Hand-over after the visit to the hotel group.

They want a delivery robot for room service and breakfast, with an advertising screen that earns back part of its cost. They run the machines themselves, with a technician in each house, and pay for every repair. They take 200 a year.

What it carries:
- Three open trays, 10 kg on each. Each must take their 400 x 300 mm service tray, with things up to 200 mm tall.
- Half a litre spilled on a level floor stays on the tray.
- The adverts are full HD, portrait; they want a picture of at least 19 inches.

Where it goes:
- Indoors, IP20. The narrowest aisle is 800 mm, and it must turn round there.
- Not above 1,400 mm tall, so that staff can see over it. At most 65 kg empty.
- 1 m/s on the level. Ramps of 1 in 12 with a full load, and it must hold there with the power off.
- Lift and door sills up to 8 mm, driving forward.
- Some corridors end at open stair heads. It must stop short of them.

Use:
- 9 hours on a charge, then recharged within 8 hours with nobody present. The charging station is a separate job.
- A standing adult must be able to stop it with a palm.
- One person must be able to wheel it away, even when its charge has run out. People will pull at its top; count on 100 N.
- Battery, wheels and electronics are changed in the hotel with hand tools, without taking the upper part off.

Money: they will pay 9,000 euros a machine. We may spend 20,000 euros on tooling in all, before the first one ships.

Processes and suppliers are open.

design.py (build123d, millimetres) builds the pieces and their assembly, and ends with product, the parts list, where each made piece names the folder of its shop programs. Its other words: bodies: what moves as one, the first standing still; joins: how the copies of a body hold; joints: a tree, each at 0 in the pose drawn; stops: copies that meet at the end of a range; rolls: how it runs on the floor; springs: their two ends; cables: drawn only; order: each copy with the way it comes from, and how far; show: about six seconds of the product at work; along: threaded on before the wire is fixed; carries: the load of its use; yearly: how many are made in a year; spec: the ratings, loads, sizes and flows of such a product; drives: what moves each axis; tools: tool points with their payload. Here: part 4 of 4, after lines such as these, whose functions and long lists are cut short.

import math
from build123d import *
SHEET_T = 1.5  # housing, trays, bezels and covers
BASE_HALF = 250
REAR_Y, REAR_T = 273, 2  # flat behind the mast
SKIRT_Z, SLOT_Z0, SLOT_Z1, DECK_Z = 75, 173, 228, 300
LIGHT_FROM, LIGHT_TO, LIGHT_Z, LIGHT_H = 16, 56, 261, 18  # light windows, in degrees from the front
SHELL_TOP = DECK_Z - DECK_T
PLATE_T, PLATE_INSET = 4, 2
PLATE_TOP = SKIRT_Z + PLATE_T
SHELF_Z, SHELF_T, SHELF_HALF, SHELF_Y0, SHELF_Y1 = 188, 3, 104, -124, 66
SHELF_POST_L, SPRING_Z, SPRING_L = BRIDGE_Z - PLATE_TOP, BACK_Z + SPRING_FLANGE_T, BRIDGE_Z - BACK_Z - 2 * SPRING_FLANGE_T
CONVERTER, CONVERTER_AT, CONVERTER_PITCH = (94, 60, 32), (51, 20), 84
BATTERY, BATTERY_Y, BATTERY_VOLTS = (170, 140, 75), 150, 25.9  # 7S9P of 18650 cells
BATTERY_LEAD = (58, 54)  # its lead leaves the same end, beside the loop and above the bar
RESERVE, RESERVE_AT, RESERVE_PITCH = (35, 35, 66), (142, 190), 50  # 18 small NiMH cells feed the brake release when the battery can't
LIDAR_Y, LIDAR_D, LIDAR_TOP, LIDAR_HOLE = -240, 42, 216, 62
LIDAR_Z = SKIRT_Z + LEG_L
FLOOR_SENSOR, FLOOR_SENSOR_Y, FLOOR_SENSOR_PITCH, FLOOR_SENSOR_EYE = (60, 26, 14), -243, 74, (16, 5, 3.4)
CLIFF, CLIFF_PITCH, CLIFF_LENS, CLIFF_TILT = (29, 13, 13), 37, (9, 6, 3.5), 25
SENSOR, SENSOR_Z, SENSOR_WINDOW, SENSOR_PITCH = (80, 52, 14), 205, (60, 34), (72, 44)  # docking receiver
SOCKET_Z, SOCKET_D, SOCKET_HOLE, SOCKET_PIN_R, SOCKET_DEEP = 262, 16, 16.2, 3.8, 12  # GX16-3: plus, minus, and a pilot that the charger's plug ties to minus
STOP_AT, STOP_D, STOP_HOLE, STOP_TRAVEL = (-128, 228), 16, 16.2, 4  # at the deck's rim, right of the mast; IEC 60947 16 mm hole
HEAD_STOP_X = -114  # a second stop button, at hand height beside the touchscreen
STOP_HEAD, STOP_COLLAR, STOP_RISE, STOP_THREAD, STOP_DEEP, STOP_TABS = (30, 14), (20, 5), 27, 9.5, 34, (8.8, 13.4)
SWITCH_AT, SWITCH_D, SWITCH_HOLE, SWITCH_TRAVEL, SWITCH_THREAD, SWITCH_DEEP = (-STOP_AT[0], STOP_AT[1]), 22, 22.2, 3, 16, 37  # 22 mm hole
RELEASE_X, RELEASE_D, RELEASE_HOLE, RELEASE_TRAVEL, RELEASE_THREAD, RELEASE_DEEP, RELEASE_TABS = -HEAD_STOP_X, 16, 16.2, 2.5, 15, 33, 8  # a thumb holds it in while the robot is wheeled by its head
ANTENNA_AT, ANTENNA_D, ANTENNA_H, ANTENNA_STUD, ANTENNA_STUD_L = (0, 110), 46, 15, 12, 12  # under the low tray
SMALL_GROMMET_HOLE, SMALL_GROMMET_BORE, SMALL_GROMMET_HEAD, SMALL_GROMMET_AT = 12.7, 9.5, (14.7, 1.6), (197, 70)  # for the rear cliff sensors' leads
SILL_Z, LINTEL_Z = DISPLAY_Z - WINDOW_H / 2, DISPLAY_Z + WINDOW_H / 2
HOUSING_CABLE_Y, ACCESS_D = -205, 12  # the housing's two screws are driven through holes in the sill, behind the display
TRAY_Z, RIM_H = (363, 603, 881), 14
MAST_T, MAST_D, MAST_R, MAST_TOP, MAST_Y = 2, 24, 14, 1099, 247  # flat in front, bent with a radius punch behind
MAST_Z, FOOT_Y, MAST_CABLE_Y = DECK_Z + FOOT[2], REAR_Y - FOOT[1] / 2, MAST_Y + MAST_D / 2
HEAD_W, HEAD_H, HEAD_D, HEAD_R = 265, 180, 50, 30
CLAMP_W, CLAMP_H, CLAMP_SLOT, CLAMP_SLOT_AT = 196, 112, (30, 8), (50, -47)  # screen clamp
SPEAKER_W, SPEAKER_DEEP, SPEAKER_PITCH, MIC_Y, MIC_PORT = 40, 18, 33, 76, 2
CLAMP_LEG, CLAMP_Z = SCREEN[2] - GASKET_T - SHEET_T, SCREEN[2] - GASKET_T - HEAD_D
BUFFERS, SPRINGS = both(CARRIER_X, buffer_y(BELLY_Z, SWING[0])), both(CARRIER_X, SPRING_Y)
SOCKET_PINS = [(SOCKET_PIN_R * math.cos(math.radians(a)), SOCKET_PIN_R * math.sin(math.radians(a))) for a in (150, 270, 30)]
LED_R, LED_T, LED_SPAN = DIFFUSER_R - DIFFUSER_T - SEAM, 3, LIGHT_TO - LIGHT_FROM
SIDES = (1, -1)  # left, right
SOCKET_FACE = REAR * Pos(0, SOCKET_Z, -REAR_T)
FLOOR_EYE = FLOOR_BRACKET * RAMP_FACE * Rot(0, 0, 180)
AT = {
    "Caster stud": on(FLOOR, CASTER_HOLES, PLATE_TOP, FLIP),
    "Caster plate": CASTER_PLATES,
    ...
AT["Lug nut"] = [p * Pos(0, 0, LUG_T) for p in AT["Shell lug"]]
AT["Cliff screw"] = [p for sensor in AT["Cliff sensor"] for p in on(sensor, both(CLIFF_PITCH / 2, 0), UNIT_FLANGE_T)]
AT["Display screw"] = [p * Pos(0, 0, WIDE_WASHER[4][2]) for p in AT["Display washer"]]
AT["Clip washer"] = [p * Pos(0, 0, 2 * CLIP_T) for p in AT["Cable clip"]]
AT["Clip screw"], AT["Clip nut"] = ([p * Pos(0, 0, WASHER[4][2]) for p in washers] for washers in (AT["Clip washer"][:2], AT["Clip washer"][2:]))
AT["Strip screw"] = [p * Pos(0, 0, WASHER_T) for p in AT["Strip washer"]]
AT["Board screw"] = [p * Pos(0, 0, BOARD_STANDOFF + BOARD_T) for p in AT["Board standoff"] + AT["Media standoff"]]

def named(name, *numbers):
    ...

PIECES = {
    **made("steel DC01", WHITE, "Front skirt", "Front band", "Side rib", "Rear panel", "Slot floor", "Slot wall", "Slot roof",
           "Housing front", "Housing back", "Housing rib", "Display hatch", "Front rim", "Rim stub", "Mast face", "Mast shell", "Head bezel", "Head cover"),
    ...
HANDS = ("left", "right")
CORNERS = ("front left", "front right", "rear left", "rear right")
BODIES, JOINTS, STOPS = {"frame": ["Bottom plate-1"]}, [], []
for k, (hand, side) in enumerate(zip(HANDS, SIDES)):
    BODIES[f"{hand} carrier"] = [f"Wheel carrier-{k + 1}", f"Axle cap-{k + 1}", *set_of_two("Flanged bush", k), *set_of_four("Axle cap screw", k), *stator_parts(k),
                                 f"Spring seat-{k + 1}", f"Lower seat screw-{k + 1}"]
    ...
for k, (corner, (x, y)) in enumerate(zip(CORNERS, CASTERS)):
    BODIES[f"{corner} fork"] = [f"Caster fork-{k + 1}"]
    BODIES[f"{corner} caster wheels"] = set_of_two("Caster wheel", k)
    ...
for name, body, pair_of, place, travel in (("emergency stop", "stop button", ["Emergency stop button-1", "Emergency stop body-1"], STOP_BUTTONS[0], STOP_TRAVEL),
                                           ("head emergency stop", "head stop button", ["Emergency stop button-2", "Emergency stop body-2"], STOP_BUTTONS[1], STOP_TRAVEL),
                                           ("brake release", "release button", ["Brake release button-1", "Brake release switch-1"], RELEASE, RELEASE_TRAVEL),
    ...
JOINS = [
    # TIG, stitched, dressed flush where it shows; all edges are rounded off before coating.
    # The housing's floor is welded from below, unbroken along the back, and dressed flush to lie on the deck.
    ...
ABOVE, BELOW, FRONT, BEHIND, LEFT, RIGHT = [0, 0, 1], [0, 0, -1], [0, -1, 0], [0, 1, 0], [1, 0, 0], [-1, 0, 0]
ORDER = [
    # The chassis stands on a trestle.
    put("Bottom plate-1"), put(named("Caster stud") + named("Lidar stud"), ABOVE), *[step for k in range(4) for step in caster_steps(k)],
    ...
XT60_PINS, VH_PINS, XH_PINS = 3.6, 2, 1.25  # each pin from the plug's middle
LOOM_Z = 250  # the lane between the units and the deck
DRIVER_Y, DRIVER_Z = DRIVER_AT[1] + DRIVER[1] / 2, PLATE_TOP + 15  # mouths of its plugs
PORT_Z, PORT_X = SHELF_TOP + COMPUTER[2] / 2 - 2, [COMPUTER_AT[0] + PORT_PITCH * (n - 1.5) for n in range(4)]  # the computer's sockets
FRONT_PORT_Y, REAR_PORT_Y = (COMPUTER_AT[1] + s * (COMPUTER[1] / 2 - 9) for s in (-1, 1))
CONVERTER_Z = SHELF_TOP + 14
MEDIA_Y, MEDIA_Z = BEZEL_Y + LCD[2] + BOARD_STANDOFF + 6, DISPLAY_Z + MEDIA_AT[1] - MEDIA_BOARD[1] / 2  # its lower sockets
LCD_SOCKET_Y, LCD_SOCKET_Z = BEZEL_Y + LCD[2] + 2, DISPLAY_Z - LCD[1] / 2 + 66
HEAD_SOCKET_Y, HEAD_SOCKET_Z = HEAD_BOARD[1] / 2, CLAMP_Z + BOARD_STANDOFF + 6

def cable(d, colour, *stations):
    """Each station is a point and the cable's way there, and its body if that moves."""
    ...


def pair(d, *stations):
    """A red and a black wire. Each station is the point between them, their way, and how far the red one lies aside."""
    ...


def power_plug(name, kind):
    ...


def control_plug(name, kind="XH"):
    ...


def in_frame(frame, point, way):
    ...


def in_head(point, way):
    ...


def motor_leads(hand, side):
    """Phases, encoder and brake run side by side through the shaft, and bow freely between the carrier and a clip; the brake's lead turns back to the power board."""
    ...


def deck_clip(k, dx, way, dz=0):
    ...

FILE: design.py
def up_to_display(x, side):
    """Ends in a bow, so that its plug comes out through the hatch."""
    return [*deck_clip(0, x, FRONT), ((x, HOUSING_CABLE_Y + 20, SHELL_TOP - 23), FRONT), ((x, HOUSING_CABLE_Y, SHELL_TOP - 3), ABOVE), ((x, HOUSING_CABLE_Y, SILL_Z + 5), ABOVE),
            ((side * 90, MEDIA_Y, LCD_SOCKET_Z - 10), ABOVE), ((side * 36, MEDIA_Y, MEDIA_Z), ABOVE)]


def up_to_head(x, socket_x):
    return [*deck_clip(1, x, BEHIND), ((x, MAST_CABLE_Y - 18, SHELL_TOP - 21), BEHIND), ((x, MAST_CABLE_Y, SHELL_TOP - 3), ABOVE), ((x, MAST_CABLE_Y, MAST_Z + 6), ABOVE),
            ((socket_x - 28, MAST_CABLE_Y, MAST_TOP - 10), ABOVE), in_head((socket_x, -HEAD_SOCKET_Y, HEAD_SOCKET_Z), (0, 1, 0))]


def to_head_stop(s, *start):
    """The two wires of one of the head stop button's contacts, s = 1 or -1."""
    close, y, tabs = (0.85, 0), MAST_CABLE_Y + 3.2 * s, HEAD_STOP_X + s * STOP_TABS[0] / 2
    across = lambda d: in_head((0, 0, 0), (0, d, 0))[1]
    return pair(1.6, *start, *[(*station, close) for station in deck_clip(2, 0, BEHIND, -s)], ((-12, y - 18, SHELL_TOP - 21 - 2 * s), BEHIND, close), ((-5, y, SHELL_TOP - 3), ABOVE, close),
                ((-5, y, MAST_Z + 6), ABOVE, close), ((-20, y, MAST_TOP - 10), ABOVE, close), (*in_head((-60, -30 + 3 * s, -24), (-1, 1, 0.2)), across(1)),
                (*in_head((tabs + 7, 0, -9.5 - s), (-1, 0, 0)), across(STOP_TABS[1] / 2)), (*in_head((tabs, 0, STOP_DEEP - HEAD_D), (0, 0, -1)), across(STOP_TABS[1] / 2)))


def to_release():
    close, across = (0, 0.85), lambda d: in_head((0, 0, 0), (0, d, 0))[1]
    return pair(1.6, (power_plug("brake release", "XH"), ABOVE, X_XH), ((-18, 166, LOOM_Z + 18), (0, 0.5, 1), X_XH), *[(*station, (0, 0, -0.85)) for station in deck_clip(2, 2.6, BEHIND)],
                ((6, MAST_CABLE_Y - 14, SHELL_TOP - 27), (0.5, 1, 0), (0, 0, -0.85)), ((5.6, MAST_CABLE_Y, SHELL_TOP - 3), ABOVE, close), ((5.6, MAST_CABLE_Y, MAST_Z + 6), ABOVE, close),
                ((31, MAST_CABLE_Y, MAST_TOP - 10), ABOVE, close), (*in_head((80, -52, -20), (1, 0.5, 0.2)), across(1)),
                (*in_head((RELEASE_X - 7, 0, -10), (1, 0, 0)), across(RELEASE_TABS / 2)), (*in_head((RELEASE_X, 0, RELEASE_DEEP - HEAD_D), (0, 0, -1)), across(RELEASE_TABS / 2)))


def to_light(hand, side):
    """Loops back over the mudguard, so that the shell can be drawn off before it is unplugged."""
    angle, upright = math.radians(LIGHT_TO - 3), (0, 0, 0.75)
    out = Vector(side * math.sin(angle), -math.cos(angle))
    return pair(1.4, (control_plug(f"{hand} light"), ABOVE, BACK_XH), ((27 + side * 40, -104, LOOM_Z - 2), (side, 0.5, 0), upright), ((side * 180, 60, LOOM_Z - 14), (side, 0, 0), upright),
                ((side * 196, -120, LIGHT_Z), FRONT, upright), (out * (LED_R - LED_T) + Vector(0, 0, LIGHT_Z), tuple(out), upright))


def to_front_cliff(k, side):
    """Loops back, so that the shell can be drawn forward until the sensor's plug is in reach."""
    return cable(2.8, "grey", (control_plug(f"{CORNERS[k]} cliff"), ABOVE), ((26 + side * 8, -26, LOOM_Z + 2), (side, 1, 1)), ((side * 140, 10, LOOM_Z + 6), (side, 0, 0)),
                 in_frame(AT["Cliff sensor"][k], (0, 0, CLIFF[2]), (0, 0, -1)))


def to_rear_cliff(k, side):
    """Over the mudguard, and down through the bottom plate."""
    x, y = side * SMALL_GROMMET_AT[0], SMALL_GROMMET_AT[1]
    return cable(2.8, "grey", (control_plug(f"{CORNERS[k]} cliff"), ABOVE), ((72 + side * 24, -92, LOOM_Z + 32), (side, 1, 0)), ((side * 160, y - 10, LOOM_Z + 20), (side, 0.4, -0.2)), ((x, y, SHELF_Z), BELOW),
                 ((x, y, SKIRT_Z + PLATE_T / 2), (0.2 * side, 0.4, -1)), in_frame(AT["Cliff sensor"][k], (side * 9, 0, CLIFF[2]), (0, 0, -1)))


def to_strip(k, colour):
    """From the dock plug to the lug behind one charging strip."""
    x, y, z = Vector(power_plug("dock", "VH")) + Vector(0, VH_PINS * (1 - 2 * k))
    lug = (AT["Ring terminal"][k] * Pos(19, 0, 2.5)).position
    return cable(2.6, colour, ((x, y, z), ABOVE), ((x - 24, y + 14, z + 26 + 4 * k), (-1, 1, 0)), ((-10 - 6 * k, 232 + 4 * k, 186), (0, 0.4, -1)), ((-72, 244 - 4 * k, lug.Z + 22), BELOW), ((lug.X - 22, lug.Y - 10, lug.Z), (1, 1, 0)), (lug, LEFT))


def to_socket(k, d, colour):
    """Plus, minus or pilot, from the socket's plug on the power board."""
    x, y, z = Vector(power_plug("socket", "VH")) + Vector(0, 2 * VH_PINS * (k - 1))
    return cable(d, colour, ((x, y, z), ABOVE), ((x, 176, LOOM_Z + 22 - 5 * k), BEHIND), ((30 - 4 * k, 212, 238 - 5 * k), (-1, 1, 0)), in_frame(SOCKET_FACE, (*SOCKET_PINS[k], -SOCKET_DEEP), (0, 0, 1)))


X_HEAVY, X_VH, FRONT_VH, X_XH = (XT60_PINS, 0), (VH_PINS, 0), (0, -VH_PINS), (XH_PINS, 0)
BACK_HEAVY, BACK_VH, BACK_XH = (-XT60_PINS, 0), (-VH_PINS, 0), (-XH_PINS, 0)
BATTERY_PLUG, FEED_PLUG, ARCH_R = Vector(power_plug("battery", "XT60")), Vector(power_plug("driver", "XT60")), 22  # the heavy wires arch over their plugs
BATTERY_EXIT = Vector(BATTERY_LEAD[0], BATTERY_Y + BATTERY[1] / 2, PLATE_TOP + BATTERY_LEAD[1])
CABLES = [
    # battery, driver and motors
    *pair(4.5, (BATTERY_EXIT, BEHIND, BACK_HEAVY), (BATTERY_EXIT + Vector(0, ARCH_R, ARCH_R), ABOVE, BACK_HEAVY), (BATTERY_PLUG + Vector(0, ARCH_R, ARCH_R), FRONT, BACK_HEAVY), (BATTERY_PLUG, BELOW, BACK_HEAVY)),
    *pair(4.5, (FEED_PLUG, ABOVE, X_HEAVY), (FEED_PLUG + Vector(4, -ARCH_R, ARCH_R), FRONT, X_HEAVY), ((-32, 104, 200), (0, -1, -0.2), X_HEAVY), ((-32, 73, 167), (0, -1, -1.8), X_HEAVY),
          ((-44, 20, 126), (0, -1, -0.4), X_HEAVY), ((-45, DRIVER_Y, DRIVER_Z), FRONT, X_HEAVY)),
    *[lead for hand, side in zip(HANDS, SIDES) for lead in motor_leads(hand, side)],
    cable(3.5, "grey", (control_plug("driver", "PH"), ABOVE), ((9, -120, 228), FRONT), ((6, SHELF_Y0 - 20, SHELF_Z), BELOW), ((24, -108, 126), BEHIND), ((45, DRIVER_Y + 10, DRIVER_Z + 30), BEHIND),
          ((45, DRIVER_Y + 25, DRIVER_Z + 15), BELOW), ((45, DRIVER_Y, DRIVER_Z), FRONT)),
    # main switch, stop buttons, brake release and charging; the rear cover's leads hang slack, so that it can be drawn off and unplugged
    *pair(2.6, (power_plug("switch", "VH"), ABOVE, X_VH), ((-22, 104, 212), LEFT, FRONT_VH), ((96, 122, 212), (1, 1, 0), X_VH), ((*SWITCH_AT, DECK_Z - SWITCH_DEEP), ABOVE, (5.5, 0))),
    *pair(1.6, (power_plug("stop", "XH"), ABOVE, X_XH), ((-40, 184, 226), (-1, 0.6, 0.1), (0, -XH_PINS)), ((STOP_AT[0] + STOP_TABS[0] / 2, STOP_AT[1], DECK_Z - STOP_DEEP), ABOVE, (0, -STOP_TABS[1] / 2))),
    *pair(1.6, (control_plug("stop"), ABOVE, X_XH), ((52, -86, LOOM_Z + 10), BEHIND, X_XH), ((-92, 164, 226), (-0.8, 1, -0.1), X_XH), ((STOP_AT[0] - STOP_TABS[0] / 2, STOP_AT[1], DECK_Z - STOP_DEEP), ABOVE, (0, -STOP_TABS[1] / 2))),
    *to_head_stop(1, (power_plug("head stop", "XH"), ABOVE, X_XH), ((-14, 160, LOOM_Z + 26), (-0.5, 1, 0.8), X_XH)),
    *to_head_stop(-1, (control_plug("head stop"), ABOVE, X_XH), ((40, -86, LOOM_Z + 16), BEHIND, X_XH), ((-22, 150, SHELL_TOP - 10), BEHIND, X_XH)),
    *to_release(),
    *pair(1.6, (power_plug("reserve", "XH"), ABOVE, (0, XH_PINS)), ((96, 178, 196), (1, 0.3, 0), (0, XH_PINS)), ((*RESERVE_AT, PLATE_TOP + RESERVE[2]), BELOW, (0, XH_PINS))),
    to_strip(0, "black"), to_strip(1, "red"),
    to_socket(0, 2.6, "red"), to_socket(1, 2.6, "black"), to_socket(2, 1.6, "yellow"),
    # converter and controller
    *pair(2.6, (power_plug("converter", "VH"), ABOVE, FRONT_VH), ((-26, 120, 220), (1, -0.4, 0), FRONT_VH), ((34, CONVERTER_AT[1] + CONVERTER[1] / 2, CONVERTER_Z), FRONT, BACK_VH)),
    *pair(2.6, ((78, CONVERTER_AT[1] - CONVERTER[1] / 2, CONVERTER_Z), FRONT, BACK_VH), ((80, -23, 218), ABOVE, BACK_VH), ((82, -36, 231), FRONT, BACK_VH), (control_plug("converter", "VH"), BELOW, BACK_VH)),
    cable(4, "grey", (power_plug("controller", "XH"), ABOVE), ((-30, 134, LOOM_Z - 16), (1, -1, 0.1)), ((97, -58, LOOM_Z - 8), FRONT), (control_plug("power board"), BELOW)),
    # computer, sensors and lights; the lidar's lead hangs in a loop, so that the lidar can be drawn out of its slot and unplugged, and the floor sensor's follows the shell forward
    cable(4, "black", (control_plug("computer"), ABOVE), ((58, -8, LOOM_Z - 10), (-0.5, 1, 0)), ((8, 66, 228), (-1, 0.4, -0.6)), ((PORT_X[3], REAR_PORT_Y, PORT_Z), FRONT)),
    cable(3.5, "grey", (control_plug("serial", "PH"), ABOVE), ((4, -48, 240), BEHIND), ((-8, 52, 240), (-0.4, 1, 0)), ((-32, 70, 220), (-1, -0.4, -1)), ((PORT_X[2], REAR_PORT_Y, PORT_Z), FRONT)),
    cable(3.5, "black", ((0, LIDAR_Y, LIDAR_Z), BELOW), ((0, -214, PLATE_TOP + 12), BEHIND), ((-10, -186, 136), (0, 0.3, 1)), ((PORT_X[3], SHELF_Y0, PORT_Z - 3), (0, 1, 0.3)), ((PORT_X[3], FRONT_PORT_Y, PORT_Z), BEHIND)),
    cable(3.5, "black", in_frame(FLOOR_EYE, (22, -FLOOR_SENSOR[1] / 2, 8), (0, -1, 0)), ((-56, -130, LOOM_Z + 32), BEHIND), ((-48, -50, LOOM_Z + 14), BELOW), ((PORT_X[2], -104, LOOM_Z - 10), FRONT),
          ((PORT_X[2], -120, PORT_Z + 15), BELOW), ((PORT_X[2], FRONT_PORT_Y, PORT_Z), BEHIND)),
    *[lead for k, side in enumerate(SIDES) for lead in (to_front_cliff(k, side), to_rear_cliff(k + 2, side))],
    cable(4, "grey", (control_plug("dock sensor"), ABOVE), ((72, -82, LOOM_Z + 4), BEHIND), ((76, 150, 246), (0, 1, -0.2)), ((58, 218, 216), (-1, 0.3, -0.6)), ((18, 226, 204), (-1, 0.8, 0.1)), ((0, REAR_Y - REAR_T - SENSOR[2], SENSOR_Z), BEHIND)),
    *to_light("left", 1), *to_light("right", -1),
    cable(2.8, "black", ((*ANTENNA_AT, DECK_Z - ANTENNA_STUD_L), BELOW), ((-46, 90, LOOM_Z + 16), (-1, -0.5, -0.4)), ((PORT_X[0], REAR_PORT_Y, PORT_Z), FRONT)),
    # display
    cable(3.5, "black", (control_plug("display"), ABOVE), ((24, -62, LOOM_Z + 24), (-0.6, -0.5, 1)), *up_to_display(2.25, 1)),
    cable(4.5, "blue", ((PORT_X[1], FRONT_PORT_Y, PORT_Z), FRONT), ((PORT_X[1], -124, 234), ABOVE), ((-58, -92, LOOM_Z + 16), BEHIND), ((-30, -64, LOOM_Z + 30), LEFT), *up_to_display(-1.75, -1)),
    *[cable(d, colour, ((x, MEDIA_Y, MEDIA_Z), BELOW), ((x, LCD_SOCKET_Y, LCD_SOCKET_Z), BELOW)) for d, colour, x in ((3, "grey", -12), (2, "white", 18))],
    # head
    cable(3.5, "black", (control_plug("head"), ABOVE), ((36, -6, LOOM_Z + 14), BEHIND), *up_to_head(2.25, 52)),
    cable(4.5, "blue", ((PORT_X[1], REAR_PORT_Y, PORT_Z), BEHIND), ((-44, 108, LOOM_Z - 6), (0.3, 1, 0.5)), *up_to_head(-1.75, 43)),
    cable(1, "orange", in_head((61, -HEAD_SOCKET_Y, HEAD_SOCKET_Z), (0, -1, 0)), in_head((61, CLAMP_SLOT_AT[1], HEAD_SOCKET_Z - 10), (0, 0, -1)), in_head((61, CLAMP_SLOT_AT[1], CLAMP_Z), (0, 0, -1))),
    *[cable(1.2, colour, in_head((43 + s, HEAD_SOCKET_Y, HEAD_SOCKET_Z), (0, 1, 0)), in_head((22, 48 + s, HEAD_SOCKET_Z), (-1, 0, 0)), in_head((-3 * s, 15, HEAD_SOCKET_Z), (0, -1, 0))) for colour, s in (("red", 1), ("black", -1))],
    cable(1.5, "grey", in_head((54, HEAD_SOCKET_Y, HEAD_SOCKET_Z), (0, 1, 0)), in_head((20, MIC_Y - 4, -32), (-1, 0.3, 0)), in_head((0, MIC_Y, SHEET_T - HEAD_D + 2.7), (0, 0, -1))),
]

SWIVELS = [f"{corner} swivel" for corner in CORNERS]
product = {
    "name": "Hotel delivery robot with advertising screen",
    "yearly": 200,
    "pieces": PIECES,
    "bodies": BODIES,
    "joins": JOINS,
    "joints": JOINTS,
    "stops": STOPS,
    "springs": [{"copy": copy, "from": ["frame", [*at, SPRING_Z + SPRING_L]], "to": [f"{hand} carrier", [*at, SPRING_Z]]} for copy, hand, at in zip(named("Suspension spring"), HANDS, SPRINGS)],
    "drives": [{"joint": f"{hand} drive", "by": [f"Motor stator-{k + 1}", f"Motor drum-{k + 1}"], "rated": 6, "peak": 18, "speed": 1230, "brake": True} for k, hand in enumerate(HANDS)],
    "rolls": {"along": [0, -1, 0], "wheels": [[f"{hand} drive", f"Tyre-{k + 1}"] for k, hand in enumerate(HANDS)] + [[f"{corner} caster", f"Caster wheel-{2 * k + 1}"] for k, corner in enumerate(CORNERS)]},
    "tools": [{"on": copy, "at": [0, 25, z + SHEET_T], "payload_kg": 10} for copy, z in zip(named("Lower tray") + ["Top tray-1"], TRAY_Z)],
    "carries": [{"on": [copy], "newtons": 98} for copy in named("Lower liner") + ["Top liner-1"]],
    # Rails
    #   25.9 V, 40 A: battery, 6 mm2, XT60, 30 A fuse on the power board.
    #   25.9 V drive, 12 A rated and 36 A for seconds: through the 35 A relay, XT60 and 6 mm2 to the motor driver.
    #   25.9 V switched, 3.3 A: 5 A fuse and main switch, 1.5 mm2, to the converter; from there a 1.1 A fuse to the stop buttons, the relay's coil and the brakes.
    #   25.9 V brake release, 0.7 A: a 1.1 A fuse ahead of the main switch, a diode that keeps the reserve from emptying into a flat battery, the button on the head, and a diode to the brakes.
    #   21.6 V reserve, 0.7 A: a 1.1 A fuse in its pack and a diode to the same button; charged from the battery through a diode and 220 ohm.
    #   12 V, 10 A at most and 3.4 A drawn: converter to the controller board, which fuses computer, display, head and lights singly.
    #   5 V, 0.5 A: regulator on the controller board, for its logic, the cliff sensors and the docking sensor.
    #   29.4 V, 4 A charging: strips or socket, each through a diode, and a 7.5 A fuse to the battery.
    #   Frame: the screws' seats are left bare of paint, and one screw of the power board ties all the steel to minus through 1 M and 4.7 nF.
    # Motors: each on one 30 A channel of the driver, phases in the black lead; encoder, Hall sensors and thermistor in the grey one. In travel they brake electrically.
    # Brakes: white leads to the power board, 0.36 A each through both stop buttons and a MOSFET on the controller, which is pulsed to hold them open at half voltage.
    # Brake release: while it is held it feeds the brakes, closes their return by a MOSFET on the power board and drops the drive relay, whatever main switch, stop buttons and controller do.
    #   The converter cuts off at 22 V, well above the pack's own protection, so a flat battery still opens the brakes.
    # Charge socket: the plug ties its pilot (yellow lead) to minus, which holds the drive relay's gate low on the power board and tells the controller, even if the charger is dead.
    # Driver: RS-485 from the controller board. Controller: RS-232 to the computer. Only these two have PH plugs.
    # Stop buttons, on head and deck: their first contacts lie in series with the relay's coil and the brakes; their second, in series, go to the controller, which must arm the relay anew.
    #   A diode across the open relay takes the braking current back to the battery; 150 ohms charge the driver before the relay closes.
    # Media board and head board: Ethernet to the computer. Lidar and floor sensor: USB from the computer. Antenna: coaxial lead to the computer.
    # Cliff sensors, two ahead and two behind: a grey lead to an input of the controller each, which stops the drives and closes the brakes. Docking sensor: two inputs of the controller. Lights: one MOSFET each.
    # Panel: LVDS and backlight leads from the media board. Touchscreen, speaker and microphone: leads from the head board.
    "cables": CABLES,
    "order": ORDER,
    "show": [
        {"move": {"roll": -250}, "seconds": 1},
        {"move": {s: 180 for s in SWIVELS}, "seconds": 0.6},
        {"move": {"roll": 500}, "seconds": 1.6},
        {"light": True, "seconds": 0.6},
        {"move": {s: 360 for s in SWIVELS}, "seconds": 0.6},
        {"move": {"roll": 0}, "seconds": 1.4},
    ],
    "spec": {"size": [2 * BASE_HALF, 569, 1269], "grams": 57000, "volts": BATTERY_VOLTS, "watts": 63, "run_hours": 9, "ip": 20},
}
